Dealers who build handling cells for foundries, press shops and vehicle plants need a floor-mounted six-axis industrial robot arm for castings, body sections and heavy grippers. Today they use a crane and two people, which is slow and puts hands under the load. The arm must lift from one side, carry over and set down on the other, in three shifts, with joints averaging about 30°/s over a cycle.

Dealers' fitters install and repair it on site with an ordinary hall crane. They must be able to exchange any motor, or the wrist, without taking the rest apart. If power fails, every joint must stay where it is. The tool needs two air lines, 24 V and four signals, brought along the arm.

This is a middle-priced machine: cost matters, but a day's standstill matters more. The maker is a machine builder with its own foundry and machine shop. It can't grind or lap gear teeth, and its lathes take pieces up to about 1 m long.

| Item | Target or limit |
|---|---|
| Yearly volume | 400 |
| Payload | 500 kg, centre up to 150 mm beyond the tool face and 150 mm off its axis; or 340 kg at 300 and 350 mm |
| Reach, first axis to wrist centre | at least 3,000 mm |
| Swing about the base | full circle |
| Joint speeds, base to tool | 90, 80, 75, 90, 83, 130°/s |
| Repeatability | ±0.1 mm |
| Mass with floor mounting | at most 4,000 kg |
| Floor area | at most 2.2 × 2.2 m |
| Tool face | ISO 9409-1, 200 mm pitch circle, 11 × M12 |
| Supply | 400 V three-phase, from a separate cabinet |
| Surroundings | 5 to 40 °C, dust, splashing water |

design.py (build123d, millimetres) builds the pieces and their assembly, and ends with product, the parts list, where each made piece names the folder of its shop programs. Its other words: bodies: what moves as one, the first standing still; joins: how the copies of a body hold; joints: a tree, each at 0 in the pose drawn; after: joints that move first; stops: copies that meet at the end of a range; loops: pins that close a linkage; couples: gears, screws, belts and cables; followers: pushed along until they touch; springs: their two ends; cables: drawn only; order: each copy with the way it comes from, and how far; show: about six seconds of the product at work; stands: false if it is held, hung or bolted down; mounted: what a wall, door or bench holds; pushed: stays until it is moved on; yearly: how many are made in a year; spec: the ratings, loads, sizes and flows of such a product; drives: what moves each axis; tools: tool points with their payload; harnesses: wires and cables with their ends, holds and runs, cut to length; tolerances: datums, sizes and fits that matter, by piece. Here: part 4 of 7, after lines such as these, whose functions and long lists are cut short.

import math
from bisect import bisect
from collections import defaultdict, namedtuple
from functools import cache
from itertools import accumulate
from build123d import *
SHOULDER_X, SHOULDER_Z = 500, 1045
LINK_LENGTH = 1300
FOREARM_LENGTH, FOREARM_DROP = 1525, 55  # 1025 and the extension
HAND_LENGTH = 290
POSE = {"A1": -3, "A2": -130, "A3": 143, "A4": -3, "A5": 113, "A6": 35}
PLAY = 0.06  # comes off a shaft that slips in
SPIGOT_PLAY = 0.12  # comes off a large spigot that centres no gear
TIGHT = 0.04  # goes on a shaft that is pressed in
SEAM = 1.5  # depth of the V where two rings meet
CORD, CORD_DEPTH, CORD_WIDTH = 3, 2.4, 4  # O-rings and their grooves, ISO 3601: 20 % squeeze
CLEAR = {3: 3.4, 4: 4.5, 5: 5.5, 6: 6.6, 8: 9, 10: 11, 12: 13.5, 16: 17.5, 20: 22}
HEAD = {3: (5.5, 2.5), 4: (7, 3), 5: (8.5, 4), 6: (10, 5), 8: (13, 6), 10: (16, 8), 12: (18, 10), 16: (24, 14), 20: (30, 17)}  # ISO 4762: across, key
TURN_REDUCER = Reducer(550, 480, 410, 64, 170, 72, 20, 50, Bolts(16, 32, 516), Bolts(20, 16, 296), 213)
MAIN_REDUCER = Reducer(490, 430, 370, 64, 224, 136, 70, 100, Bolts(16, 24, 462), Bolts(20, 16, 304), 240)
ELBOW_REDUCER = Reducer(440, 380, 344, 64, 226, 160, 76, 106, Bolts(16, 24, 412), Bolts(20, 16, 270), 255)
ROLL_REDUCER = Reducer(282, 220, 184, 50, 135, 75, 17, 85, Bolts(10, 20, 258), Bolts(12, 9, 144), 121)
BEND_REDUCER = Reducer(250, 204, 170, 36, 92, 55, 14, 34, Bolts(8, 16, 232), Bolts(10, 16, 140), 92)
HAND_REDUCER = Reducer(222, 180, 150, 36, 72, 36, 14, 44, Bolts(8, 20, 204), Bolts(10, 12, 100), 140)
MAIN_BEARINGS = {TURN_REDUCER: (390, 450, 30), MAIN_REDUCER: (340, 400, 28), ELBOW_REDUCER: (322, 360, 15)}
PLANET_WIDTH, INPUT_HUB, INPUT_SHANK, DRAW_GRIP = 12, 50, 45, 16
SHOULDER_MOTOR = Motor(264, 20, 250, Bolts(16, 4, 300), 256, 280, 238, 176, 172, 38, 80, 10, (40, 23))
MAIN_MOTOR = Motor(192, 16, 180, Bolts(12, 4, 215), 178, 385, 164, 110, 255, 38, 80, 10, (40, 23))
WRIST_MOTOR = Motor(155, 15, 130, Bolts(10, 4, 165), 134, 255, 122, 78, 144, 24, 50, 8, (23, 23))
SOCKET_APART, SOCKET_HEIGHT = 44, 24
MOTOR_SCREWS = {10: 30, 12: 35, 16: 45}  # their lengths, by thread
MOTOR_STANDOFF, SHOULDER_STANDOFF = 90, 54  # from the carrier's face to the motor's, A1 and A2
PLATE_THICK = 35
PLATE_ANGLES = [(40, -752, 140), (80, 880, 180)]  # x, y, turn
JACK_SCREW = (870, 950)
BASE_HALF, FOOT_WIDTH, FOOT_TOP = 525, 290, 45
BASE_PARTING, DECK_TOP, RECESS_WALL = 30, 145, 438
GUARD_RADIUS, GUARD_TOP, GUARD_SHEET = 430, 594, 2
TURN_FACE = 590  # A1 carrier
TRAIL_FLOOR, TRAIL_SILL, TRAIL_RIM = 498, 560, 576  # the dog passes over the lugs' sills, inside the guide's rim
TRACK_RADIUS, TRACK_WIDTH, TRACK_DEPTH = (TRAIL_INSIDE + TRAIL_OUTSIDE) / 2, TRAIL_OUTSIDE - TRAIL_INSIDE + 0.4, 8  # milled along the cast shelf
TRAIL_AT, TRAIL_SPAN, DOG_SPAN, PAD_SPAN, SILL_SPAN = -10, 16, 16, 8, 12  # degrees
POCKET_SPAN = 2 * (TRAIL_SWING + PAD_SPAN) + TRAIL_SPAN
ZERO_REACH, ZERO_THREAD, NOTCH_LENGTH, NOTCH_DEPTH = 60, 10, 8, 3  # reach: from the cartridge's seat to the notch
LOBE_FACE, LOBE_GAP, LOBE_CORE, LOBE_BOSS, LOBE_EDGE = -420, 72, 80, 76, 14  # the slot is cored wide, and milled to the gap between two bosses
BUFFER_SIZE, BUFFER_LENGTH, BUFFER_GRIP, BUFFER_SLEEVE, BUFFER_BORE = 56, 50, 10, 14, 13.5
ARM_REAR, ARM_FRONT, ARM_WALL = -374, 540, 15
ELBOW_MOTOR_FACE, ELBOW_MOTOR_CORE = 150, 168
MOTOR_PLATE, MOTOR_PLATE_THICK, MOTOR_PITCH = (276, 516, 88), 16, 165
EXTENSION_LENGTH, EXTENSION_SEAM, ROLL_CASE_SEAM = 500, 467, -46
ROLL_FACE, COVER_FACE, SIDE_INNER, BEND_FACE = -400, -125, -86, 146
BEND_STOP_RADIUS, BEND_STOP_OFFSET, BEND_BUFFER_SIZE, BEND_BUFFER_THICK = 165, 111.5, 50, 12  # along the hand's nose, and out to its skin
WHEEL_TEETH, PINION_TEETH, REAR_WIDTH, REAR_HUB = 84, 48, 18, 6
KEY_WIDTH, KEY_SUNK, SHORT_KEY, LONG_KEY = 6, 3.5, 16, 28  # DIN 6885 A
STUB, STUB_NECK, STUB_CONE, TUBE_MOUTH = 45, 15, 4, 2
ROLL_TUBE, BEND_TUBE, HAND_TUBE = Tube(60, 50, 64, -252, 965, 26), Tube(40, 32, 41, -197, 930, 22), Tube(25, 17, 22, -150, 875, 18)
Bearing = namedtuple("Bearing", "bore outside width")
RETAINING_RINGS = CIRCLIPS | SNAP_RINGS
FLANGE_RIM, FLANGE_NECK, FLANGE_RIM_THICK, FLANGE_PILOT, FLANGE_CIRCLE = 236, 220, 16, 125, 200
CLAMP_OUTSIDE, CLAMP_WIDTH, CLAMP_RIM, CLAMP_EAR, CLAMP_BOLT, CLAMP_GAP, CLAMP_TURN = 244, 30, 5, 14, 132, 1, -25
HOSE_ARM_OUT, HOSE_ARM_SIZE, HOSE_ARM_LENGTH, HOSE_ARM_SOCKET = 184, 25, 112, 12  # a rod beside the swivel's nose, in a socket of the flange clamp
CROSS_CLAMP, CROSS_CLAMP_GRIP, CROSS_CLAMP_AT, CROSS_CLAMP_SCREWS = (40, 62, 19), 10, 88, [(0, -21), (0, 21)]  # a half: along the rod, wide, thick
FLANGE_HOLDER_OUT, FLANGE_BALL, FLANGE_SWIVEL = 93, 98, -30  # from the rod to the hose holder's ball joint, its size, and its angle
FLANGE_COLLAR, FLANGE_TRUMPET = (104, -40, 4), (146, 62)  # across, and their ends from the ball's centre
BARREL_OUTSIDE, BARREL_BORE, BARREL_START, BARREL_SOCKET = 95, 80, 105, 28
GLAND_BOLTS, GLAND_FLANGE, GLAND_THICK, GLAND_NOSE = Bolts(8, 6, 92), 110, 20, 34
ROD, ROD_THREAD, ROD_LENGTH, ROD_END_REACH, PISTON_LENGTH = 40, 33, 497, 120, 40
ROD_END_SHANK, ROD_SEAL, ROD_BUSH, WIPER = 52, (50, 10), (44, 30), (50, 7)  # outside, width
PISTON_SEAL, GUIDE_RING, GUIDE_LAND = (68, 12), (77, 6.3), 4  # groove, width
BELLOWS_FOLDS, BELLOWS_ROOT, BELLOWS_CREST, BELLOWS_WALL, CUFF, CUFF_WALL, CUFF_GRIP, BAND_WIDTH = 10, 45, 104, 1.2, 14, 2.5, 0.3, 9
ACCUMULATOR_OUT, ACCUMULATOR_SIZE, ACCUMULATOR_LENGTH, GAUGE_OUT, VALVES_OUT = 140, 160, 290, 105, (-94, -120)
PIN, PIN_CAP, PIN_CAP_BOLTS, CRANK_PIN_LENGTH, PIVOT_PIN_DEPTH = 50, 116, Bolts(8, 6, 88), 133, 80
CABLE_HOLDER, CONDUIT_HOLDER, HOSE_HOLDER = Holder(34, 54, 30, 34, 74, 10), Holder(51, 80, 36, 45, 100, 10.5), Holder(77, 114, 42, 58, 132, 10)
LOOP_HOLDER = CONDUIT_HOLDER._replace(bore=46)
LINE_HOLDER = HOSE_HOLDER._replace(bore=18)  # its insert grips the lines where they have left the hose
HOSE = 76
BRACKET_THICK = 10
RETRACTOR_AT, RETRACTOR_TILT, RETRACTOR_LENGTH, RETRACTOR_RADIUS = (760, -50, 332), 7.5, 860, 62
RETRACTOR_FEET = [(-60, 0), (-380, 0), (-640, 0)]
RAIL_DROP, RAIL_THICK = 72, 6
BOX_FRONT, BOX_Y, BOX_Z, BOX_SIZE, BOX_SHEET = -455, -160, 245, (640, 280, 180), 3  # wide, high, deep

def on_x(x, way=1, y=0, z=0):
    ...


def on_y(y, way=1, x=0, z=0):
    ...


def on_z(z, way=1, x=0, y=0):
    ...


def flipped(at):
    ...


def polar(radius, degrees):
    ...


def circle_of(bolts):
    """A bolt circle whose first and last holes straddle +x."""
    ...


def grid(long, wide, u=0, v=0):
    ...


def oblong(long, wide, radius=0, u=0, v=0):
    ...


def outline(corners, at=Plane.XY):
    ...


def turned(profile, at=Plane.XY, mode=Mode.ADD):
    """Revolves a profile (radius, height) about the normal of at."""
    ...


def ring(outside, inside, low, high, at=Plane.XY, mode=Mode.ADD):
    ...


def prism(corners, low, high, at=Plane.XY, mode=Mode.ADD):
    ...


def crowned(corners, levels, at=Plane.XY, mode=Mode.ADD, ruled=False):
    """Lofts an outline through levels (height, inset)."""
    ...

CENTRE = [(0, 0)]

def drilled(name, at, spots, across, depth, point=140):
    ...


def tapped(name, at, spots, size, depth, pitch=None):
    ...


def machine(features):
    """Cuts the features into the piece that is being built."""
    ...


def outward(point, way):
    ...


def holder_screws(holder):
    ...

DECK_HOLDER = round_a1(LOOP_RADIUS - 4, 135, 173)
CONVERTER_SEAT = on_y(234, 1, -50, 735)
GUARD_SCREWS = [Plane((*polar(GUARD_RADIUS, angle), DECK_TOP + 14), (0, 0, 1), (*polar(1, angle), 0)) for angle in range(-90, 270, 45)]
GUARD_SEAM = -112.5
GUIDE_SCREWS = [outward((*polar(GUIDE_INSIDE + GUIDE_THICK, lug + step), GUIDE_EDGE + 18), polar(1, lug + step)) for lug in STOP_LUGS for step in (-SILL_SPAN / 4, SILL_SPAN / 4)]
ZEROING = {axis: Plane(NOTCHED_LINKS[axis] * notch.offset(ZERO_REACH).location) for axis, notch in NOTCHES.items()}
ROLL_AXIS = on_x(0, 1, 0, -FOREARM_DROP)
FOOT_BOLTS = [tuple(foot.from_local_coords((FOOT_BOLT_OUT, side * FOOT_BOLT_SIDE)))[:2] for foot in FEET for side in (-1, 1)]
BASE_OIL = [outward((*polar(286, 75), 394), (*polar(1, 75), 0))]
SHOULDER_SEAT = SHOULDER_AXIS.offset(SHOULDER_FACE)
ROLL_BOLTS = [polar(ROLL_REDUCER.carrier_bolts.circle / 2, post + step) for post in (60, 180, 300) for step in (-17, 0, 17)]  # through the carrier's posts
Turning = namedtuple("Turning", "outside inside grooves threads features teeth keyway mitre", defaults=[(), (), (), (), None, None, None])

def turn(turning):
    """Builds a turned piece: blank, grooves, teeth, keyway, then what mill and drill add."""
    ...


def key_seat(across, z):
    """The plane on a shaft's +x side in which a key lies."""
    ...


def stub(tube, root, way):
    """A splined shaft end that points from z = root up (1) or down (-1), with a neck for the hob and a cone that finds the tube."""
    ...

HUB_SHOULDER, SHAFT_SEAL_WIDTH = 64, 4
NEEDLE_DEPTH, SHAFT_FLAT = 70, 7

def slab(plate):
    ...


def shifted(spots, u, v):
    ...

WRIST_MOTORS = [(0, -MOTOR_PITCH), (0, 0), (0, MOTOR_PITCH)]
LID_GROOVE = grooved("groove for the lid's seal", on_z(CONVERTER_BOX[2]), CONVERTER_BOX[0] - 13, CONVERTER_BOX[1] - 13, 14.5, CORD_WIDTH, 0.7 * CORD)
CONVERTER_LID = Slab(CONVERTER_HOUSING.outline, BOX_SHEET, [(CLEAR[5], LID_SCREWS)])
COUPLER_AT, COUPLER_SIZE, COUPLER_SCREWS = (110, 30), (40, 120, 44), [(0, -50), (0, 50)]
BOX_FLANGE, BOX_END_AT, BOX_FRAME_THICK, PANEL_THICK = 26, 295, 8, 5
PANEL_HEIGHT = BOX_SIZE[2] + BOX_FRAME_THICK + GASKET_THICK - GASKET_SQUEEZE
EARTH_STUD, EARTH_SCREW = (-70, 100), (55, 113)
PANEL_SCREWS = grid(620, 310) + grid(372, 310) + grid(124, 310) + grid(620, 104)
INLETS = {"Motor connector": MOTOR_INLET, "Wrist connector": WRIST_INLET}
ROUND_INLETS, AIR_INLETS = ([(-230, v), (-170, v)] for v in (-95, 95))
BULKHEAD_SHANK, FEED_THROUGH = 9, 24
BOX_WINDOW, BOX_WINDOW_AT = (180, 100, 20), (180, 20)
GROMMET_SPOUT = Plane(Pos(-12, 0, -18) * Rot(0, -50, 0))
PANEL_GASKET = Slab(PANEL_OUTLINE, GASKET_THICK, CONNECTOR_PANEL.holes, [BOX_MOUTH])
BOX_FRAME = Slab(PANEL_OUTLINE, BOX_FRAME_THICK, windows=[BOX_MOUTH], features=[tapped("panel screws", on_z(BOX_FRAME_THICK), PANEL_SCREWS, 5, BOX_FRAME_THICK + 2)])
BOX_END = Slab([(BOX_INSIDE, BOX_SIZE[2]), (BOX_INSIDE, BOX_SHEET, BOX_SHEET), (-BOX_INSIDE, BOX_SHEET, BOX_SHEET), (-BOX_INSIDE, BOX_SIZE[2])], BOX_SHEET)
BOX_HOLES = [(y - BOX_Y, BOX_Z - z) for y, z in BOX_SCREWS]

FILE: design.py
def make_converter_lid():
    with BuildPart() as piece:
        slab(CONVERTER_LID)
    return piece.part


def make_connector_box():
    wide, high, deep = BOX_SIZE[0] / 2, BOX_SIZE[1] / 2, BOX_SIZE[2]
    with BuildPart() as piece:
        prism([(-high, deep), (-high, 0, 2 * BOX_SHEET), (high, 0, 2 * BOX_SHEET), (high, deep), *BOX_END.outline], -wide, wide, on_x(0))
        prism(oblong(*BOX_WINDOW, *BOX_WINDOW_AT), 0, BOX_SHEET, mode=Mode.SUBTRACT)
        machine([drilled("screws", on_z(BOX_SHEET), BOX_HOLES, CLEAR[8], BOX_SHEET)])
    return piece.part


def make_box_end():
    with BuildPart() as piece:
        slab(BOX_END)
    return piece.part


def make_box_frame():
    with BuildPart() as piece:
        slab(BOX_FRAME)
    return piece.part


def make_panel_gasket():
    with BuildPart() as piece:
        slab(PANEL_GASKET)
    return piece.part


GUARD_GAP, GUARD_WINDOW = 0.1, (164, 190.5, 173, 277)  # degrees at each seam; degrees and heights


def guard_strip(start, end, low, high, more=0, mode=Mode.ADD):
    wall = oblong(GUARD_SHEET + more, high - low, 0, GUARD_RADIUS - GUARD_SHEET / 2, (low + high) / 2)
    revolve(outline(wall, Plane.XZ).rotate(Axis.Z, start), Axis.Z, end - start, mode=mode)


def guard_half(start, screws):
    guard_strip(start + GUARD_GAP, start + 180 - GUARD_GAP, DECK_TOP, GUARD_TOP)
    machine([drilled("screw", seat, CENTRE, CLEAR[6], GUARD_SHEET + 1) for seat in screws])


def make_front_guard():
    with BuildPart() as piece:
        guard_half(GUARD_SEAM, GUARD_SCREWS[:4])
    return piece.part


def make_rear_guard():
    with BuildPart() as piece:
        guard_half(GUARD_SEAM + 180, GUARD_SCREWS[4:])
        guard_strip(*GUARD_WINDOW, 2, Mode.SUBTRACT)
    return piece.part


# ---------------------------------------------------------------- bought parts, to their catalogue sizes
def hexagon(across):
    return [polar(across / math.sqrt(3), angle) for angle in range(0, 360, 60)]


def octagon(across, diagonal, radius=0):
    a, b = across / 2, diagonal / math.sqrt(2) - across / 2
    return [(u, v, radius) for u, v in ((a, -b), (a, b), (b, a), (-b, a), (-a, b), (-a, -b), (-b, -a), (b, -a))]


def shank(size, length):
    return [(0, -length), (size / 2 - 0.6, -length), (size / 2, 0.6 - length), (size / 2, 0)]


def make_screw(size, length):
    head, key = HEAD[size]
    with BuildPart() as piece:
        turned([*shank(size, length), (head / 2, 0), (head / 2, 0.9 * size), (0.44 * head, size), (0, size)])
        prism(hexagon(key), 0.45 * size, size, mode=Mode.SUBTRACT)
    return piece.part


def make_button_screw(size, length):
    head, high, key = {3: (5.7, 1.65, 2), 4: (7.6, 2.2, 2.5), 5: (9.5, 2.75, 3), 6: (10.5, 3.3, 4), 10: (17.5, 5.5, 6)}[size]
    with BuildPart() as piece:
        turned([*shank(size, length), (head / 2, 0), (head / 2, 0.2 * high), (0.42 * head, 0.5 * high), (0.25 * head, high), (0, high)])
        prism(hexagon(key), high / 3, high, mode=Mode.SUBTRACT)
    return piece.part


def make_set_screw(size, length):
    with BuildPart() as piece:
        turned([*shank(size, length), (0, 0)])
        prism(hexagon(size / 2), -0.4 * length, 0, mode=Mode.SUBTRACT)
    return piece.part


def make_jack_screw():
    with BuildPart() as piece:
        turned([*shank(20, 100), (0, 0)])
        prism(hexagon(30), 0, 12.5)
    return piece.part


def make_dowel():
    with BuildPart() as piece:
        turned([(0, 0), (4.8, 0), (6, 1.2), (6, 22.8), (4.8, 24), (0, 24)])
    return piece.part


def make_diamond_pin():
    """Its shank is pressed in; its head is ground to g6 and relieved to two lands, so that it locates along y only."""
    shank, head, step = (12 + TIGHT) / 2, 11.98 / 2, 11.5
    with BuildPart() as piece:
        turned([(0, 0), (4.8, 0), (shank, 1.2), (shank, step), (head, step), (head, 22.8), (4.8, 24), (0, 24)])
        for side in (1, -1):
            prism([(side * 5, 0), (side, 7), (side * 7, 7), (side * 7, -7), (side, -7)], step, 24, mode=Mode.SUBTRACT)
    return piece.part


def make_nut(size, across, high):
    with BuildPart() as piece:
        prism(hexagon(across), 0, high)
        ring(size, 0, 0, high, mode=Mode.SUBTRACT)
    return piece.part


def make_key(length):
    with BuildPart() as piece:
        prism(oblong(length, KEY_WIDTH, KEY_WIDTH / 2), -KEY_SUNK, KEY_WIDTH - KEY_SUNK)
    return piece.part


def make_ring(bore, outside, width):
    """A shaft seal, washer, needle bearing, spacer or coil spring, as the plain ring that it fills."""
    with BuildPart() as piece:
        ring(outside, bore, 0, width)
    return piece.part


def make_lip_seal(seat, track, width):
    """It sits on one diameter and runs on the other. The lip is drawn free: the track presses it back by an eighth of the section."""
    section = (track - seat) / 2
    heel, lip = track / 2 - section / 4, track / 2 + section / 8
    with BuildPart() as piece:
        turned([(seat / 2, 0), (heel, 0), (lip, 0.4 * width), (lip, 0.6 * width), (heel, width), (seat / 2, width)])
    return piece.part


def make_guide_ring():
    """Slit, so that it springs into its groove."""
    with BuildPart() as piece:
        ring(BARREL_BORE - PLAY, GUIDE_RING[0], 0, GUIDE_RING[1])
        prism(oblong(BARREL_BORE, 2, 0, BARREL_BORE / 2), 0, GUIDE_RING[1], mode=Mode.SUBTRACT)
    return piece.part


def make_duct_grommet():
    """Lines the windows of the connector box and of the guard, and shuts the box round the harness"""
    wide, high, corner = BOX_WINDOW
    with BuildPart() as piece:
        prism(oblong(wide + 16, high + 16, corner + 8), 0, 3)
        prism(oblong(wide + 1, high + 1, corner + 0.5), -BOX_SHEET, 0)
        prism(oblong(*BOX_WINDOW), -50, -BOX_SHEET)
        for low, top in ((-50, GROMMET_SPOUT.origin.Z - 1.5), (GROMMET_SPOUT.origin.Z + 1.5, 3)):
            prism(oblong(wide - 6, high - 6, corner - 3), low, top, mode=Mode.SUBTRACT)
        ring(LOOP_HOLDER.bore + 6, 0, -36, 36, GROMMET_SPOUT)
        ring(LOOP_HOLDER.bore, 0, -36, 36, GROMMET_SPOUT, Mode.SUBTRACT)
    return piece.part


def make_needle_bearing(bearing):
    return make_ring(bearing.bore + PLAY, bearing.outside, bearing.width)


def ball_row(bearing, room=0, mode=Mode.ADD):
    """The ring that the balls sweep."""
    across = 0.28 * (bearing.outside - bearing.bore) + room
    turned([(u + (bearing.bore + bearing.outside) / 4, v + bearing.width / 2) for u, v, _ in octagon(across, across)], mode=mode)


def make_race(bearing, inner, outer):
    """A bearing ring between two shares of the bearing's section."""
    with BuildPart() as piece:
        ring(*(bearing.bore + share * (bearing.outside - bearing.bore) for share in (outer, inner)), 0, bearing.width)
        ball_row(bearing, PLAY, Mode.SUBTRACT)
    return piece.part


def make_inner_ring(bearing):
    return make_race(bearing, 0, 0.34)


def make_outer_ring(bearing):
    return make_race(bearing, 0.66, 1)


def make_cage(bearing):
    with BuildPart() as piece:
        ball_row(bearing)
    return piece.part


def make_circlip(across):
    with BuildPart() as piece:
        groove, outside, thick = RETAINING_RINGS[across]
        ring(outside, groove, 0, thick)
        prism(oblong(outside, across / 6, 0, outside / 2), 0, thick, mode=Mode.SUBTRACT)
    return piece.part


def make_o_ring(mean):
    with BuildPart() as piece:
        turned([(mean / 2 + u, v) for u, v, _ in octagon(CORD, CORD)])  # the round cord as an octagon
    return piece.part


def make_lid_seal():
    path = outline(oblong(*LID_GROOVE.size)).outer_wire()
    with BuildPart() as piece:
        with BuildSketch(Plane(path @ 0, z_dir=path % 0)):
            Circle(CORD / 2)
        sweep(path=path)
    return piece.part


# Two-stage cycloidal reducer; its teeth and pins are left out
CRANK_ANGLES, THROW = (0, 120, 240), 1.5
CASE_RING, FACE_RING = 10, 105  # O-rings: behind the case's flange; across, on the face of a hollow carrier
RIM_RING = 170  # a second O-ring on the face of the A4 carrier, outside the screws that pass through its oil room
INPUT_COLLAR = (54, 18, 24)


def bearing_room(reducer):
    """The length that the carrier's two ends take, with the main bearings and the seal."""
    return reducer.length - reducer.discs


def disc_zone(reducer):
    high = -0.58 * bearing_room(reducer)
    return high - reducer.discs, high


def bearing_size(reducer):
    """Bore, outside and width of the two angular-contact main bearings."""
    wall = reducer.case - reducer.carrier
    return MAIN_BEARINGS.get(reducer, (reducer.carrier - wall / 4, reducer.carrier + wall / 2, 0.23 * bearing_room(reducer)))


def bearing_heights(reducer):
    low, high = disc_zone(reducer)
    return high + 1, low - 1 - bearing_size(reducer)[2]


def disc_heights(reducer):
    low, high = disc_zone(reducer)
    return [(low + 1, (low + high - 1) / 2), ((low + high + 1) / 2, high - 1)]


def crank_spots(reducer):
    return [polar((reducer.carrier + reducer.bore) / 4, angle) for angle in CRANK_ANGLES]


def pinion_size(reducer):
    return {ROLL_REDUCER: 62, BEND_REDUCER: 32, HAND_REDUCER: 32}.get(reducer, 44)


def carrier_posts(reducer, room, mode=Mode.ADD):
    low, high = disc_zone(reducer)
    post = outline(oblong(0.13 * reducer.carrier + 2 * room, high - low, 0, 0.375 * reducer.carrier, (low + high) / 2), Plane.XZ)
    revolve([post.rotate(Axis.Z, angle + 35 - room) for angle in CRANK_ANGLES], Axis.Z, 50 + 2 * room, mode=mode)


def plain_holes(spots, across, low, high):
    with BuildSketch(on_z(low)) as holes, Locations(*spots):
        Circle(across / 2)
    extrude(holes.sketch, high - low, mode=Mode.SUBTRACT)


def make_reducer_case(reducer):
    seat, pins, (low, high) = bearing_size(reducer)[1] / 2, reducer.carrier / 2 + 0.5, disc_zone(reducer)
    case, flange = (reducer.case - (SPIGOT_PLAY if reducer in (TURN_REDUCER, MAIN_REDUCER) else PLAY)) / 2, reducer.flange / 2
    with BuildPart() as piece:
        turned([(seat, -7), (case, -7), (case, -reducer.front), (flange - 1, -reducer.front), (flange, -reducer.front - 1), (flange, 1 - reducer.seat), (flange - 1, -reducer.seat), (case, -reducer.seat),
                (case, 1 - reducer.length), (case - 1, -reducer.length), (seat, -reducer.length), (seat, low), (pins, low), (pins, high), (seat, high)])
        plain_holes(circle_of(reducer.case_bolts), CLEAR[reducer.case_bolts.size], -reducer.seat, -reducer.front)
        ring(reducer.flange, reducer.case - 2 * CORD_DEPTH, -CORD_WIDTH / 2, CORD_WIDTH / 2, on_z(-reducer.seat - CASE_RING), Mode.SUBTRACT)
        if reducer in (TURN_REDUCER, MAIN_REDUCER, BEND_REDUCER):  # a shield over the planet gears
            back, rim = -PLANET_WIDTH - 3, (reducer.carrier + reducer.bore - pinion_size(reducer)) / 2 + 1
            turned([(rim, 0), (rim, back), (12, back), (12, back - 2), (rim + 2, back - 2, 3), (rim + 2, -2), (seat + 3, -2), (seat + 3, 0)], on_z(-reducer.length))
        if reducer is ROLL_REDUCER:  # the seam between its two rings
            turned([(flange, -SEAM), (flange, SEAM), (flange - SEAM, 0)], on_z(ROLL_CASE_SEAM), Mode.SUBTRACT)
    return piece.part


def carrier_thread(reducer):
    return 2 * reducer.carrier_bolts.size - 4 * (reducer.carrier_bolts.size > 12)


def make_reducer_carrier(reducer):
    bore, _, width = bearing_size(reducer)
    low, high = disc_zone(reducer)
    with BuildPart() as piece:
        ring(reducer.carrier - PLAY, reducer.bore, high, 0)
        carrier_posts(reducer, 0)
        ring(reducer.carrier - PLAY, reducer.bore, -reducer.length, low)
        for z in bearing_heights(reducer):
            ring(reducer.case, bore - PLAY, z - PLAY / 2, z + width + PLAY / 2, mode=Mode.SUBTRACT)
        plain_holes(crank_spots(reducer), 0.11 * reducer.carrier, -reducer.length, high)
        if reducer is ROLL_REDUCER:
            plain_holes(ROLL_BOLTS, CLEAR[reducer.carrier_bolts.size], -reducer.length, 0)
            ring(RIM_RING + CORD_WIDTH, RIM_RING - CORD_WIDTH, -CORD_DEPTH, 0, mode=Mode.SUBTRACT)
            ring(INPUT_COLLAR[0] + 1, 0, INPUT_COLLAR[1] - 0.1, INPUT_COLLAR[2] + 0.1, on_z(-reducer.length), Mode.SUBTRACT)
        else:
            plain_holes(circle_of(reducer.carrier_bolts), reducer.carrier_bolts.size, -carrier_thread(reducer), 0)
        if reducer is TURN_REDUCER:  # it stands upright: the air under its seal leaves through the middle
            ring(5, 0, -reducer.carrier, reducer.carrier, on_x(0, z=-22), Mode.SUBTRACT)
        if reducer in (ELBOW_REDUCER, BEND_REDUCER, HAND_REDUCER):
            ring(reducer.bore, 0, -10, 0)
        else:
            ring(FACE_RING + CORD_WIDTH, FACE_RING - CORD_WIDTH, -CORD_DEPTH, 0, mode=Mode.SUBTRACT)
    return piece.part


def make_cycloid_discs(reducer):
    """The two discs, half a turn apart."""
    with BuildPart() as piece:
        for side, (low, high) in zip((1, -1), disc_heights(reducer)):
            ring(reducer.carrier - 2 * THROW, reducer.bore + 4 * THROW, low, high + (side > 0), on_z(0, x=side * THROW))
        carrier_posts(reducer, 2 * THROW, Mode.SUBTRACT)
        for side, (low, high) in zip((1, -1), disc_heights(reducer)):
            plain_holes(shifted(crank_spots(reducer), side * THROW, 0), 0.15 * reducer.carrier, low, high + 1)
    return piece.part


def make_crankshaft(reducer):
    planet = (reducer.carrier + reducer.bore) / 2 - pinion_size(reducer) - 0.4
    with BuildPart() as piece:
        ring(0.11 * reducer.carrier, 0, -reducer.length - 2, disc_zone(reducer)[1])
        ring(planet, 0, -reducer.length - 2 - PLANET_WIDTH, -reducer.length - 2)
        for side, (low, high) in zip((1, -1), disc_heights(reducer)):
            ring(0.15 * reducer.carrier, 0, low, high, on_z(0, x=side * THROW))
    return piece.part


def make_motor_input_gear(reach):
    """Sits on the motor's keyed shaft; z = 0 is the motor's face, and the pinion ends at reach."""
    with BuildPart() as piece:
        shaft, head = MAIN_MOTOR.reach, MAIN_MOTOR.reach + DRAW_GRIP
        turn(Turning([(INPUT_HUB, 8, head), (INPUT_SHANK, head, reach - PLANET_WIDTH - 2), (pinion_size(MAIN_REDUCER), reach - PLANET_WIDTH - 2, reach)],
                     [(MAIN_MOTOR.shaft, 8, shaft), (CLEAR[12], shaft, head), (20, head, reach)]))
        prism(oblong(6, MAIN_MOTOR.key, 0, MAIN_MOTOR.shaft / 2), 0, MAIN_MOTOR.reach, mode=Mode.SUBTRACT)
    return piece.part

def make_roll_input_gear():
    end, shoulder = -ROLL_REDUCER.length, ROLL_TUBE.end - FOREARM_LENGTH - ROLL_FACE
    spline, (collar, near, far) = stub(ROLL_TUBE, shoulder, -1), INPUT_COLLAR
    with BuildPart() as piece:
        turn(Turning([*spline.steps, (pinion_size(ROLL_REDUCER), shoulder, end - 0.1), (ROLL_REDUCER.bore - PLAY, end - 0.1, end + near), (collar, end + near, end + far)],
                     [(37, shoulder - STUB, end + far - SHAFT_SEAL_WIDTH), (42, end + far - SHAFT_SEAL_WIDTH, end + far)], [spline.neck], teeth=spline.teeth))
    return piece.part


def make_wrist_input_gear(reducer):
    end = -reducer.length - 2 - PLANET_WIDTH
    with BuildPart() as piece:
        turn(Turning([(pinion_size(reducer), end, -reducer.length), (reducer.bore - PLAY, -reducer.length, end + 34)], [(20, end, end + 34)]))
        prism(oblong(4, 16, 0, SHAFT_FLAT + 2 + PLAY / 2), end, end + 34)
        ring(30, 0, end + 34, -10.2)
    return piece.part


# Servo motor, from the flange: bearing, stator and rotor, brake, bearing, resolver. The shares are of its length.
STACK_FRONT, END_TURNS, ROTOR_YOKE, BODY_SHARE, SOCKET_SHARE = -27, 12, 18, 0.8, 0.7


def stack_span(motor):
    return STACK_FRONT - motor.stack, STACK_FRONT


def rear_bore(motor):
    return 0.74 * motor.body


def motor_sockets(motor):
    """The mouths of the power socket and the resolver socket."""
    return [on_x(motor.body / 2 + SOCKET_HEIGHT, 1, side * SOCKET_APART / 2, -SOCKET_SHARE * motor.length) for side in (1, -1)]


def motor_bearings(motor):
    return -24, 28 - motor.length


def motor_bearing(motor):
    return Bearing(motor.shaft, 2 * motor.shaft, 16)


def motor_seal(motor):
    return motor.shaft, motor.shaft + 14, 7


def make_motor_housing(motor):
    room, cap, step, seat, (front, rear) = motor.stator / 2, rear_bore(motor) / 2, stack_span(motor)[0] - 3, motor.shaft, motor_bearings(motor)
    with BuildPart() as piece:
        prism(octagon(motor.flange, motor.bolts.circle + 30, 4), -motor.plate, 0)
        ring(motor.spigot - PLAY, 0, 0, 3.5)
        prism(octagon(motor.body, motor.bolts.circle - 2 * motor.bolts.size, 6), -BODY_SHARE * motor.length, -motor.plate)
        crowned(octagon(0.86 * motor.body, 0.92 * motor.body, 12), [(-motor.length, 6), (6 - motor.length, 0), (-BODY_SHARE * motor.length, 0)], ruled=True)
        turned([(0, 6 - motor.length), (cap, 6 - motor.length), (cap, rear), (seat, rear), (seat, rear + 18), (cap, rear + 18), (cap, step), (room, step), (room, front), (seat, front), (seat, front + 16),
                (seat / 2 + 1, front + 16), (seat / 2 + 1, 4), (0, 4)], mode=Mode.SUBTRACT)
        ring(motor_seal(motor)[1], 0, -4, 4, mode=Mode.SUBTRACT)
        for mouth, size in zip(motor_sockets(motor), motor.sockets):
            prism(oblong(size + 8, size + 8, 4), -SOCKET_HEIGHT - 1, -14, mouth)
            ring(size + 3, 0, -14, 0, mouth)
        ring(motor.spigot + 2 * CORD_WIDTH, motor.spigot - PLAY, -CORD_DEPTH, 0, mode=Mode.SUBTRACT)
        plain_holes(circle_of(motor.bolts), CLEAR[motor.bolts.size], -motor.plate, 0)
    return piece.part


def make_motor_rotor(motor):
    low, high = stack_span(motor)
    with BuildPart() as piece:
        ring(motor.shaft, 0, 10 - motor.length, motor.reach)
        ring(motor.rotor, 0, low, high)
        for ends in ((low, low + motor.stack / 3), (high - motor.stack / 3, high)):
            ring(motor.rotor - 2 * ROTOR_YOKE, motor.shaft + 10, *ends, mode=Mode.SUBTRACT)
        prism(oblong(motor.reach - 16, motor.key, motor.key / 2), -3, 2.8, key_seat(motor.shaft, motor.reach / 2 + 3))
        if motor is not WRIST_MOTOR:
            machine([tapped("centre hole, DIN 332", on_z(motor.reach), CENTRE, 12, 28)])
    return piece.part


def make_motor_stator(motor):
    low, high = stack_span(motor)
    with BuildPart() as piece:
        ring(motor.stator, motor.rotor + 2, low + END_TURNS, high - END_TURNS)
        ring(motor.stator - 12, motor.rotor + 8, low, high)
    return piece.part


def make_motor_brake(motor):
    with BuildPart() as piece:
        ring(rear_bore(motor), motor.shaft + 1, motor_bearings(motor)[1] + 18, stack_span(motor)[0] - 3)
    return piece.part


def make_motor_resolver(motor):
    with BuildPart() as piece:
        ring(rear_bore(motor), motor.shaft + 1, 11 - motor.length, motor_bearings(motor)[1] - 3)
    return piece.part


def make_accumulator():
    radius = ACCUMULATOR_SIZE / 2
    with BuildPart() as piece:
        turned([*shank(22, 14), (18, 0), (18, 20), (radius, 20, 50), (radius, ACCUMULATOR_LENGTH - 10, 60), (14, ACCUMULATOR_LENGTH - 10), (14, ACCUMULATOR_LENGTH), (0, ACCUMULATOR_LENGTH)])
        prism(hexagon(41), 0, 16)
        turned([(0, -14), (6, -14), (6, 28), (30, 28), (radius - 8, 70), (radius - 8, ACCUMULATOR_LENGTH - 70), (20, ACCUMULATOR_LENGTH - 18), (0, ACCUMULATOR_LENGTH - 18)], mode=Mode.SUBTRACT)
    return piece.part


def make_gauge():
    with BuildPart() as piece:
        turned([*shank(14, 12), (8, 0), (8, 14), (33, 14), (33, 42), (30, 42), (30, 39), (0, 39)])
        prism(hexagon(19), 0, 10)
    return piece.part


def make_valve():
    with BuildPart() as piece:
        turned([*shank(14, 12), (8, 0), (8, 26, 3), (0, 26)])
        prism(hexagon(19), 0, 8)
    return piece.part


def make_screw_plug():
    with BuildPart() as piece:
        turned([*shank(14, 12), (9.5, 0), (9.5, 3), (0, 3)])
        prism(hexagon(6), -4, 3, mode=Mode.SUBTRACT)
    return piece.part


def make_grease_nipple():
    with BuildPart() as piece:
        turned([*shank(10, 5.5), (3.5, 3), (2.4, 6), (3.25, 8), (2.2, 10.5), (0, 10.5)])
        prism(hexagon(11), 0, 3)
    return piece.part


def make_gauge_dial():
    with BuildPart() as piece:
        ring(60, 0, 39, 40)
    return piece.part


def make_rod_end():
    """z is the pin's axis, and the shank points to -x."""
    with BuildPart() as piece:
        ring(112, 0, -20, 20)
        turned([(0, 44), (19, 44), (ROD_END_SHANK / 2, 66), (ROD_END_SHANK / 2, ROD_END_REACH), (0, ROD_END_REACH)], on_x(0, -1))
        ring(75, 0, -20, 20, mode=Mode.SUBTRACT)
        ring(ROD_THREAD, 0, ROD_END_REACH - 48, ROD_END_REACH, on_x(0, -1), Mode.SUBTRACT)
    return piece.part


def make_rod_end_ring():
    with BuildPart() as piece:
        ring(64, PIN, 0.2 - LOBE_GAP / 2, LOBE_GAP / 2 - 0.2)
        ring(75 - PLAY, PIN, -20, 20)
    return piece.part


def make_bellows(length):
    """From the gland's flange to the rod end's shank. Laid flat the folds are 560 long, and A2 draws them out to 400."""
    rear, front, root, crest, wall = GLAND_FLANGE / 2, ROD_END_SHANK / 2, BELLOWS_ROOT / 2, BELLOWS_CREST / 2, BELLOWS_WALL
    first, last = CUFF + GLAND_NOSE - GLAND_THICK, length - CUFF - 3
    outer, inner = [], []
    for k in range(2 * BELLOWS_FOLDS + 1):
        z = first + (last - first) * k / (2 * BELLOWS_FOLDS)
        outer += [(root + wall, z)] if k % 2 else [(crest, z - wall), (crest, z + wall)]
        inner += [(root, z - wall), (root, z + wall)] if k % 2 else [(crest - wall, z)]
    with BuildPart() as piece:
        turned([(rear - CUFF_GRIP, 0), (rear + CUFF_WALL, 0), (rear + CUFF_WALL, CUFF + 2), *outer, (front + CUFF_WALL, length - CUFF), (front + CUFF_WALL, length),
                (front - CUFF_GRIP, length), (front - CUFF_GRIP, length - CUFF - wall), *inner[::-1], (rear - CUFF_GRIP, CUFF + 1)])
    return piece.part


def make_band_clamp(seat):
    """A worm-drive clamp, drawn tight on the cuff over a seat."""
    radius = seat / 2 + CUFF_WALL - CUFF_GRIP
    with BuildPart() as piece:
        ring(2 * radius + 1.6, 2 * radius, -BAND_WIDTH / 2, BAND_WIDTH / 2)
        ring(8, 0, -10, 10, on_y(0, 1, radius + 4.4))
    return piece.part


def make_zeroing_cartridge():
    with BuildPart() as piece:
        turned([(2, 10 - ZERO_REACH), (3, 10 - ZERO_REACH), (4, 12 - ZERO_REACH), (4, -9), *shank(ZERO_THREAD, 9)[1:], (7, 0), (7, 20, 2), (0, 20), (0, 12), (2, 12)])
        prism(hexagon(17), 0, 6)
        ring(4, 0, 0, 6, mode=Mode.SUBTRACT)
    return piece.part


def make_zeroing_feeler():
    """At rest: its spring holds it 2.5 clear of the other link."""
    with BuildPart() as piece:
        turned([(0, 2.5 - ZERO_REACH), (0.3, 2.5 - ZERO_REACH), (2, 5.5 - ZERO_REACH), (2, 12), (0, 12)])
    return piece.part


def make_wrist_buffer_plate():
    with BuildPart() as piece:
        turned([*shank(8, 9), (BEND_BUFFER_SIZE / 2, 0), (BEND_BUFFER_SIZE / 2, 2), (0, 2)])
    return piece.part


def make_wrist_buffer():
    with BuildPart() as piece:
        turned([(0, 2), (BEND_BUFFER_SIZE / 2, 2), (BEND_BUFFER_SIZE / 2, BEND_BUFFER_THICK, 3), (0, BEND_BUFFER_THICK)])
    return piece.part


def make_holder(holder, trumpet=False):
    """A hinged clamp ring on a foot; the hose runs along x."""
    half = holder.width / 2
    with BuildPart() as piece:
        prism(oblong(holder.width, holder.screws + 20, 8), 0, holder.foot)
        prism(oblong(holder.width - 8, 0.7 * holder.outside), 0, holder.height)
        rim = holder.outside / 2
        turned([(0, -half), (rim - 2, -half), (rim, 2 - half), (rim, 9 - half), (rim - 4, 9 - half), (rim - 4, half - 9), (rim, half - 9), (rim, half - 2), (rim - 2, half), (0, half)],
               on_x(0, 1, 0, holder.height))
        prism(oblong(16, 34, 3), holder.height, holder.height + rim + 4)
        ring(holder.bore, 0, -half, half, on_x(0, 1, 0, holder.height), Mode.SUBTRACT)
        if trumpet:
            bore = holder.bore / 2
            turned([(bore, half), (rim - 4, half), (rim, half + 22, 16), (rim + 26, half + 26, 4), (rim + 26, half + 36, 4), (bore + 2, half + 36, 30)], on_x(0, 1, 0, holder.height))
        plain_holes(holder_screws(holder), CLEAR[8], 0, holder.foot)
    return piece.part


def make_hose_protector():
    with BuildPart() as piece:
        turned([(HOSE / 2, -22), (47, -22, 5), (54, 0, 30), (47, 22, 5), (HOSE / 2, 22)])
    return piece.part


def make_flange_clamp(with_boss):
    """One half, on the +x side; the half with the boss has the threads."""
    with BuildPart() as piece:
        ring(CLAMP_OUTSIDE, 0, 0, CLAMP_WIDTH)
        ring(CLAMP_OUTSIDE, CLAMP_OUTSIDE - 2 * CLAMP_RIM, CLAMP_RIM, CLAMP_WIDTH - CLAMP_RIM, mode=Mode.SUBTRACT)
        prism(oblong(2 * CLAMP_EAR, 2 * CLAMP_BOLT + 20, 3), 4, CLAMP_WIDTH - 4)
        if with_boss:
            prism([(0, -32), (HOSE_ARM_OUT + 20, -19, 19), (HOSE_ARM_OUT + 20, 19, 19), (0, 32)], CLAMP_RIM, CLAMP_WIDTH - CLAMP_RIM)
            ring(HOSE_ARM_SIZE + PLAY, 0, 0, HOSE_ARM_SOCKET, CLAMP_ARM_SEAT, Mode.SUBTRACT)
            plain_holes([(HOSE_ARM_OUT, 0)], CLEAR[12], 0, CLAMP_WIDTH)
        ring(FLANGE_NECK, 0, 0, CLAMP_WIDTH, mode=Mode.SUBTRACT)
        prism(oblong(300, 400, 0, CLAMP_GAP / 2 - 150), 0, CLAMP_WIDTH, mode=Mode.SUBTRACT)
        machine([drilled("clamp screws", CLAMP_SCREW_SEAT, CLAMP_SCREWS, 8 if with_boss else CLEAR[8], CLAMP_EAR)])
    return piece.part


def make_cross_clamp():
    """One half; the rod runs along x."""
    with BuildPart() as piece:
        prism(oblong(*CROSS_CLAMP[:2], 8), CLAMP_GAP / 2, CROSS_CLAMP[2])
        chamfer(piece.faces().sort_by(Axis.Z)[-1].edges(), 2)
        ring(HOSE_ARM_SIZE, 0, -CROSS_CLAMP[0], CROSS_CLAMP[0], on_x(0), Mode.SUBTRACT)
        plain_holes(CROSS_CLAMP_SCREWS, CLEAR[8], 0, CROSS_CLAMP_GRIP)
        plain_holes(CROSS_CLAMP_SCREWS, HEAD[8][0] + 1, CROSS_CLAMP_GRIP, CROSS_CLAMP[2])
    return piece.part


TRUMPET_AXIS = on_x(0, 1, 0, FLANGE_HOLDER_OUT)
COLLAR_AXIS = Plane(Rot(0, 0, FLANGE_SWIVEL) * TRUMPET_AXIS.location)


def make_flange_holder():
    """A collar for the hose's end on a ball joint, with a trumpet for the lines that leave it; its neck takes the screws of the cross clamp."""
    bore, rim, throat, (_, mouth, foot), (flare, end) = HOSE_HOLDER.bore / 2, FLANGE_COLLAR[0] / 2, FLANGE_BALL / 2 - 4, FLANGE_COLLAR, FLANGE_TRUMPET
    with BuildPart() as piece:
        prism(oblong(CROSS_CLAMP[0] - 6, CROSS_CLAMP[1] - 4, 6), CROSS_CLAMP[2], FLANGE_HOLDER_OUT - bore - 1)
        with Locations(TRUMPET_AXIS):
            Sphere(FLANGE_BALL / 2)  # the joint is drawn locked
        turned([(0, 0), (throat, 0), (throat, end - 14, 18), (flare / 2, end - 10, 4), (flare / 2, end, 4), (0, end)], TRUMPET_AXIS)
        turned([(0, mouth), (rim + 4, mouth), (rim + 4, mouth + 5), (rim, mouth + 5), (rim, foot, 2), (0, foot)], COLLAR_AXIS)
        turned([(0, 0), (bore - 2, 0), (bore - 2, end + 1, 28), (flare / 2, end + 1), (flare / 2, end + 2), (0, end + 2)], TRUMPET_AXIS, Mode.SUBTRACT)
        ring(2 * bore, 0, -FLANGE_BALL, foot, COLLAR_AXIS, Mode.SUBTRACT)
        plain_holes(CROSS_CLAMP_SCREWS, 8, CROSS_CLAMP[2], CROSS_CLAMP[2] + HOLDER_INSERT)
    return piece.part


HOLDER_INSERT = 20  # length of the threaded inserts
CLAMP_ARM_SEAT = on_z(CLAMP_RIM + HOSE_ARM_SOCKET, -1, HOSE_ARM_OUT)
CLAMP_SCREW_SEAT, CLAMP_SCREWS = on_x(CLAMP_EAR, 1, 0, CLAMP_WIDTH / 2), [(-CLAMP_BOLT, 0), (CLAMP_BOLT, 0)]
RETRACTOR_MOUTH, SPRING_FRONT, SPRING_LENGTH = 96, -30, 640
RETRACTOR_LUGS, RETRACTOR_SADDLES, RETRACTOR_RIBS = (-120, -430, -760), (-80, -350), (-650, 34)  # ribs: their rear end, and how far to either side
RETRACTOR_SCREWS = [(x, side * (RETRACTOR_RADIUS + 10)) for x in RETRACTOR_LUGS for side in (-1, 1)]


def make_retractor_shell(side):
    """The upper (1) or lower (-1) half; x runs forward to the mouth at the origin."""
    radius, rear = RETRACTOR_RADIUS, -RETRACTOR_LENGTH
    with BuildPart() as piece:
        turned([(0, rear), (44, rear), (radius, rear + 70, 120), (radius, -34), (radius + 7, -34, 3), (radius + 7, 0, 6), (0, 0)], on_x(0))
        for x in RETRACTOR_SADDLES:
            prism(oblong(2 * radius - 20, 2 * radius + 8, 6), x - 20, x + 20, on_x(0))
        for y in (-RETRACTOR_RIBS[1], RETRACTOR_RIBS[1]):
            prism(oblong(6, 2 * radius + 4, 2, y), RETRACTOR_RIBS[0], RETRACTOR_SADDLES[0], on_x(0))
        prism(oblong(RETRACTOR_LENGTH - 100, 2 * radius + 16, 12, rear / 2 + 10), -6, 6)
        for x in RETRACTOR_LUGS:
            prism(oblong(26, 2 * radius + 34, 8, x), -14, 14)
        for x, _ in RETRACTOR_FEET * (side < 0):
            prism(oblong(50, 60, 6, x), -RAIL_DROP, -40)
        turned([(0, rear), (39, rear), (radius - 6, rear + 74), (radius - 6, SPRING_FRONT), (RETRACTOR_MOUTH / 2, SPRING_FRONT), (RETRACTOR_MOUTH / 2, 0), (0, 0)], on_x(0), Mode.SUBTRACT)
        split(bisect_by=Plane.XY, keep=Keep.TOP if side > 0 else Keep.BOTTOM)
        plain_holes(RETRACTOR_SCREWS, 5, -14, 11)
        if side < 0:
            plain_holes(RETRACTOR_FEET, 8, -RAIL_DROP, 13 - RAIL_DROP)
    return piece.part


def make_mouth_ring():
    with BuildPart() as piece:
        turned([(54, 0), (RETRACTOR_RADIUS + 1, 0), (RETRACTOR_RADIUS + 6, 14, 3), (58, 14, 3)])
    return piece.part


def make_ball_ring():
    with BuildPart() as piece:
        turned([(39, SPRING_FRONT - 6), (54, SPRING_FRONT - 6), (54, SPRING_FRONT), (RETRACTOR_MOUTH / 2, SPRING_FRONT), (RETRACTOR_MOUTH / 2, 0), (51, 0), (51, 26, 9), (39, 26)])
    return piece.part


def make_coupler():
    with BuildPart() as piece:
        prism(oblong(*COUPLER_SIZE[:2], 5), 0, 10)
        prism(oblong(COUPLER_SIZE[0], COUPLER_SIZE[1] - 36, 3), 10, COUPLER_SIZE[2])
        plain_holes(COUPLER_SCREWS, CLEAR[8], 0, 10)
    return piece.part


def make_motor_inlet(inlet):
    long, wide = inlet.window
    with BuildPart() as piece:
        prism(oblong(inlet.screws[0] + 10, wide + 8, 4), 0, 5)
        prism(oblong(long + 11, wide + 8, 4), 5, 28)
        prism(oblong(long - 1, wide - 1, 2), -12, 0)
        prism(oblong(long + 3, wide, 2), 12, 28, mode=Mode.SUBTRACT)
        plain_holes(grid(*inlet.screws), CLEAR[4], 0, 5)
    return piece.part


def make_bulkhead(thread, hexagon_size, barrel, through=False):
    """A round connector or air coupling that screws into a wall; a feed-through has a second socket behind it."""
    with BuildPart() as piece:
        turned([*shank(thread, BULKHEAD_SHANK), (barrel / 2, 0), (barrel / 2, 26), (barrel / 2 - 2, 26), (barrel / 2 - 2, 12), (0, 12)])
        prism(hexagon(hexagon_size), 0, 6)
        if through:
            ring(barrel, 0, -FEED_THROUGH, -BULKHEAD_SHANK)
    return piece.part


def make_cable_gland():
    with BuildPart() as piece:
        turned([(0, -8), (6, -8), (6, 5.5), (8.4, 5.5), (8.4, 16), (6, 22), (0, 22)])
        prism(hexagon(15), 0, 3.5)
        ring(7, 0, -8, 22, mode=Mode.SUBTRACT)
    return piece.part


# ---------------------------------------------------------------- where everything goes, in the order of assembly
COLUMN = Pos(0, 0, PLATE_THICK) * Rot(0, 0, -90)
BASE = COLUMN * Rot(0, 0, -POSE["A1"])
LINK = COLUMN * Pos(SHOULDER_X, 0, SHOULDER_Z) * Rot(0, POSE["A2"], 0)
ARM = LINK * Pos(LINK_LENGTH, 0, 0) * Rot(0, POSE["A3"], 0)
WRIST = ARM * Pos(FOREARM_LENGTH, 0, -FOREARM_DROP) * Rot(POSE["A4"], 0, 0)
SWIVEL = WRIST * Rot(0, POSE["A5"], 0)
FLANGE = SWIVEL * Rot(POSE["A6"], 0, 0) * on_x(HAND_LENGTH).location
ROLL_LINE = ARM * ROLL_AXIS.location
SHAFT_LINE = ROLL_LINE * Rot(0, 0, POSE["A4"])  # the drive shafts have turned with the wrist
REAR_RATIO = WHEEL_TEETH / PINION_TEETH

PLACES, BODIES, JOINS, ORDER = defaultdict(list), defaultdict(list), [], []
# Screws are of class 12.9 at the reducers and 8.8 elsewhere, and go in with thread locker, which also seals through holes.
# The milled joints of wrist cover, cheek, rear plate and converter housing are closed with anaerobic flange sealant, and the box bar is bedded in sealant.
# The reducers, the rear gears and the wrist run in oil; the sliding splines and the counterbalancer's pivots are greased.
# The hardened gears go out to a gear maker, who grinds the spur flanks to ISO 1328 grade 6 and laps the mitres in marked pairs.
# The shop has no machine for either, so its programs cut the teeth to their finished size


def seat(frame, plane):
    return frame * plane.location


def up(height):
    return Pos(0, 0, height)


OVER = Rot(180, 0, 0)


def point(frame, *local):
    return list((frame * Pos(*local or (0, 0, 0))).position)


def way(frame, *local):
    return list((frame * Pos(*local or (0, 0, 1))).position - frame.position)


def copy_of(name, body, place):
    PLACES[name].append(place)
    BODIES[body].append(f"{name}-{len(PLACES[name])}")
    return BODIES[body][-1]


def put(steps, names, at, travel):
    """A step: the copies come in along the z of at, from above if travel is positive; the first of a group has none."""
    steps.append({"put": names} | ({"from": way(at, 0, 0, math.copysign(1, travel)), "travel": abs(travel)} if travel else {}))
    return names


def fit(steps, name, body, at, travel=0, pressed_on=None):
    copy, = put(steps, [copy_of(name, body, at)], at, travel)
    if pressed_on:
        JOINS.append([copy, pressed_on, "press"])
    return copy


def fit_many(steps, name, body, at, spots, travel):
    return put(steps, [copy_of(name, body, at * Pos(*spot)) for spot in spots], at, travel)


def screw(steps, size, length, body, at, spots=CENTRE, kind="Screw", sunk_by=0):
    return fit_many(steps, f"{kind} M{size}x{length}", body, at, spots, length + sunk_by + 5)


def come_round(steps, *moves):
    """The last step has further to go: each move is (direction, length), from its place outward."""
    step = steps[-1]
    step["path"] = [list(Vector(along) * length) for along, length in ((step.pop("from"), step.pop("travel")), *moves)]


def fit_group(steps, name, group, at, travel):
    steps.append({"group": name, "steps": group})
    put(steps, [f"@{name}"], at, travel)


def fit_bearing(steps, number, at, travel, shaft, housing, cage=None):
    """shaft and housing are (body, copy), with no copy where the ring floats; cage is the body of the balls, where they have their own."""
    rings = [copy_of(f"Bearing {number} {which} ring", body, at) for which, (body, _) in (("inner", shaft), ("outer", housing))]
    JOINS.extend([ring_copy, copy, "press"] for ring_copy, (_, copy) in zip(rings, (shaft, housing)) if copy)  # a ring in an H7 housing is only a push fit
    put(steps, [*rings, copy_of(f"Bearing {number} cage", cage or housing[0], at)], at, travel)


def fit_keys(steps, body, at, shaft, features):
    for feature in features:
        fit(steps, "Long key" if feature.size[0] == LONG_KEY else "Key", body, seat(at, feature.at), 10, shaft)


def fit_locating_pins(steps, body, at, spots, casting):
    """A round dowel, and a diamond pin whose lands stand square to the line between the two."""
    (u0, v0), (u1, v1) = spots
    fit(steps, "Dowel", body, at * Pos(u0, v0), 20, casting)
    fit(steps, "Diamond pin", body, at * Pos(u1, v1) * Rot(0, 0, math.degrees(math.atan2(v1 - v0, u1 - u0))), 20, casting)


def fit_plugs(steps, body, frame, ports):
    for port in ports:
        fit(steps, "Oil plug", body, seat(frame, port) * up(-1.5), 20)


HOLDERS = {"Cable holder": CABLE_HOLDER, "Loop holder": LOOP_HOLDER, "Conduit holder": CONDUIT_HOLDER, "Hose holder": HOSE_HOLDER, "Trumpet holder": HOSE_HOLDER, "Line holder": LINE_HOLDER}


def fit_holder(steps, name, body, at):
    holder, size = fit(steps, name, body, at, 30), HOLDERS[name]
    screw(steps, 8, 20, body, at * up(size.foot), holder_screws(size))
    return {"by": holder, "at": point(at, 0, 0, size.height), "along": way(at, 1, 0, 0)}


def fit_cartridge(steps, axis, body, frame):
    at = seat(frame, ZEROING[axis])
    put(steps, [copy_of(name, body, at) for name in ("Zeroing cartridge", "Zeroing feeler")], at, ZERO_REACH)


def fit_buffers(steps, body, frame, seats):
    for plane in seats:
        fit(steps, "Buffer", body, seat(frame, plane), 20)
        fit(steps, "Buffer sleeve", body, seat(frame, plane), 55)
        fit(steps, "Washer", body, seat(frame, plane) * up(BUFFER_GRIP), 45)
        screw(steps, 10, 30, body, seat(frame, plane) * up(BUFFER_GRIP + 2), sunk_by=BUFFER_LENGTH - BUFFER_GRIP)


REDUCERS = {"Turn reducer": TURN_REDUCER, "Main reducer": MAIN_REDUCER, "Elbow reducer": ELBOW_REDUCER, "Roll reducer": ROLL_REDUCER, "Bend reducer": BEND_REDUCER, "Hand reducer": HAND_REDUCER}
MOTORS = {"Shoulder motor": SHOULDER_MOTOR, "Main motor": MAIN_MOTOR, "Wrist motor": WRIST_MOTOR}


def seal_size(reducer):
    return bearing_size(reducer)[1], reducer.carrier, 0.115 * bearing_room(reducer)


def fit_reducer(steps, name, at, case, carrier, screw_length, travel, turned_by, *gear, kind="Screw"):
    """Sets a reducer into the link that takes its case, and bolts it. case and carrier are bodies; gear is the body and place of an input gear that comes in it."""
    reducer, inner = REDUCERS[name], at * Rot(0, 0, turned_by)
    parts = {"case": [(case, at)], "main bearing": [(case, at * up(z)) for z in bearing_heights(reducer)], "seal": [(case, at * up(-7 - seal_size(reducer)[2]))], "carrier": [(carrier, inner)],
             "discs": [(carrier, inner)], "crankshaft": [(carrier, inner * Pos(*spot)) for spot in crank_spots(reducer)]} | ({"input gear": [gear]} if gear else {})
    parts["case O-ring"] = [(case, at * up(-reducer.seat - CASE_RING))]
    if reducer in (TURN_REDUCER, MAIN_REDUCER, ROLL_REDUCER):
        parts["face O-ring"] = [(carrier, inner * up(-CORD_DEPTH / 2))]
    if reducer is ROLL_REDUCER:
        parts["rim O-ring"] = parts["face O-ring"]
    copies = {part: [copy_of(f"{name} {part}", *where) for where in places] for part, places in parts.items()}
    put(steps, sum(copies.values(), []), at, travel)
    screw(steps, reducer.case_bolts.size, screw_length, case, at * up(-reducer.front), circle_of(reducer.case_bolts), kind)
    return {part: names[0] for part, names in copies.items()}


def motor_parts(name, at, body, rotor, turned_by=0, cage=None):
    parts = [("stator", body, at), ("rotor", rotor, at * Rot(0, 0, turned_by)), ("housing", body, at), ("brake", body, at), ("resolver", body, at),
             ("O-ring", body, at * up(-CORD_DEPTH / 2)), ("shaft seal", body, at * up(-4))]
    for z, balls in zip(motor_bearings(MOTORS[name]), (cage or body, body)):
        parts += [(f"bearing {part}", owner, at * up(z)) for part, owner in (("inner ring", rotor), ("cage", balls), ("outer ring", body))]
    return [copy_of(f"{name} {part}", owner, place) for part, owner, place in parts]


def bolt_motor(steps, motor, body, at):
    screw(steps, motor.bolts.size, MOTOR_SCREWS[motor.bolts.size], body, at * OVER * up(motor.plate), circle_of(motor.bolts))


# Each motor's z points into its gear, its x to the side of its sockets
MOTOR_AT = {"A1": COLUMN * Rot(0, 0, 90) * on_z(TURN_FACE + MOTOR_STANDOFF, -1).location, "A2": seat(COLUMN, flipped(SHOULDER_SEAT.offset(SHOULDER_STANDOFF))) * Rot(0, 0, 180),
            "A3": seat(ARM, on_y(ELBOW_MOTOR_FACE, -1)) * Rot(0, 0, 180), **{axis: ROLL_LINE * Pos(*spot, ARM_REAR - MOTOR_PLATE_THICK) for axis, spot in zip(("A5", "A6", "A4"), WRIST_MOTORS)}}
MOTOR, GEAR, HOLD = {}, {}, {}


def fit_main_motor(steps, axis, body, reducer, travel, name="Main motor"):
    """The reducer's input gear is keyed and screwed to the motor on the bench."""
    group, at, rotor = [], MOTOR_AT[axis], f"{axis} rotor"
    MOTOR[axis] = put(group, motor_parts(name, at, body, rotor), at, 0)
    GEAR[axis]["input gear"] = fit(group, f"{reducer} input gear", rotor, at, MOTORS[name].reach)
    screw(group, 12, 40, rotor, at * up(MOTORS[name].reach + DRAW_GRIP), sunk_by=200)
    fit_group(steps, f"{axis} motor", group, at, travel)
    bolt_motor(steps, MOTORS[name], body, at)


def build_base(steps):
    plate = fit(steps, "Floor plate", "base", BASE * up(-PLATE_THICK))
    for x, y, angle in PLATE_ANGLES:
        JOINS.append([fit(steps, "Plate angle", "base", BASE * Pos(x, y) * Rot(0, 0, angle), 20), plate, "weld"])  # MAG fillet
    fit(steps, "Jack screw", "base", BASE * Pos(*JACK_SCREW, 100 - PLATE_THICK), 50)
    fit(steps, "Base frame", "base", BASE, 100)
    screw(steps, 20, 70, "base", BASE * up(FOOT_TOP), FOOT_BOLTS)
    fit_plugs(steps, "base", BASE, BASE_OIL)
    HOLD["deck"] = fit_holder(steps, "Loop holder", "base", seat(BASE, DECK_HOLDER))
    GEAR["A1"] = fit_reducer(steps, "Turn reducer", BASE * up(TURN_FACE), "base", "column", 55, 180, POSE["A1"])


def fit_trailing_stop(steps):
    """From the side, under the column's table, as it is also renewed."""
    for name, body, angle, lift in (*(("Stop pad", "base", side * (POCKET_SPAN - PAD_SPAN) / 2, TRACK_DEPTH) for side in (-1, 1)), ("Trailing stop", "trailing stop", 0, 0)):
        at = BASE * Rot(0, 0, TRAIL_AT + angle) * Pos(TRACK_RADIUS, 0, TRAIL_FLOOR + lift)
        put(steps, [copy_of(name, body, at)], seat(at, on_x(0)), 60)
    JOINS.extend([f"Stop pad-{k}", "Base frame-1", "glue"] for k in (1, 2))
    put(steps, [copy_of("Stop guide", "base", BASE)], seat(at, on_x(0)), 100)
    for plane in GUIDE_SCREWS:
        screw(steps, 10, 25, "base", seat(BASE, plane), kind="Button screw")


BOX = seat(BASE, on_x(BOX_FRONT, -1, BOX_Y, BOX_Z))
PANEL = BOX * up(PANEL_HEIGHT)


def fit_guard(steps, name, angle, screws):
    put(steps, [copy_of(name, "base", BASE)], seat(BASE, outward((0, 0, 0), polar(1, angle))), 500)
    for plane in screws:
        screw(steps, 6, 10, "base", seat(BASE, plane), kind="Button screw")


EARTH_WASHER, EARTH = 1.6, {}
EARTH_AT = {"panel": PANEL * Pos(*EARTH_STUD) * OVER, "base": BOX * Pos(*EARTH_SCREW, BOX_SHEET + BRACKET_THICK)}


def fit_earth(steps, where, length):
    fit(steps, "Earth washer", "base", EARTH_AT[where], 10)
    EARTH[where], = screw(steps, 8, length, "base", EARTH_AT[where] * up(EARTH_WASHER), kind="Earth screw")


def weld_box():
    """MAG fillets from outside, without a break."""
    steps = []
    channel = fit(steps, "Connector box", "base", BOX)
    ends = [fit(steps, "Box end", "base", seat(BOX * Rot(0, 0, angle), on_x(BOX_END_AT)), 40) for angle in (0, 180)]
    frame = fit(steps, "Box frame", "base", BOX * up(BOX_SIZE[2]), 20)
    JOINS.extend([*pair, "weld"] for pair in ((frame, channel), *((end, other) for end in ends for other in (channel, frame))))
    return steps

def close_base(steps):
    panel, face, window = [], PANEL * up(PANEL_THICK), BOX * Pos(*BOX_WINDOW_AT, BOX_SHEET)
    fit_guard(steps, "Rear guard", GUARD_SEAM + 270, GUARD_SCREWS[4:])
    fit_group(steps, "box", weld_box(), BOX, 100)
    fit(steps, "Box bar", "base", BOX * up(BOX_SHEET), 200)
    screw(steps, 8, 25, "base", BOX * up(BOX_SHEET + BRACKET_THICK), BOX_HOLES)
    fit_earth(steps, "base", 10)
    spout = seat(window, GROMMET_SPOUT)
    HOLD["duct"] = {"by": fit(steps, "Duct grommet", "base", window, 80, "Connector box-1"), "at": point(spout), "along": way(spout)}
    fit(steps, "Panel gasket", "base", BOX * up(BOX_SIZE[2] + BOX_FRAME_THICK), 20)
    fit(panel, "Connector panel", "base", PANEL)
    for name, inlet in INLETS.items():
        fit(panel, name, "base", face * Pos(*inlet.at), 20)
        screw(panel, 4, 10, "base", face * Pos(*inlet.at, 5), grid(*inlet.screws), "Button screw")
    fit_many(panel, "Round connector", "base", face, ROUND_INLETS, 15)
    fit_many(panel, "Air coupling", "base", face, AIR_INLETS, 15)
    fit_earth(panel, "panel", 20)
    fit(panel, "Earth washer", "base", face * Pos(*EARTH_STUD), 20)
    fit(panel, "Nut M8", "base", face * Pos(*EARTH_STUD, EARTH_WASHER), 20)
    fit_group(steps, "panel", panel, PANEL, 40)
    screw(steps, 5, 14, "base", face, PANEL_SCREWS, "Button screw")
    fit_guard(steps, "Front guard", GUARD_SEAM + 90, GUARD_SCREWS[:4])


CONVERTER = seat(COLUMN, CONVERTER_SEAT)
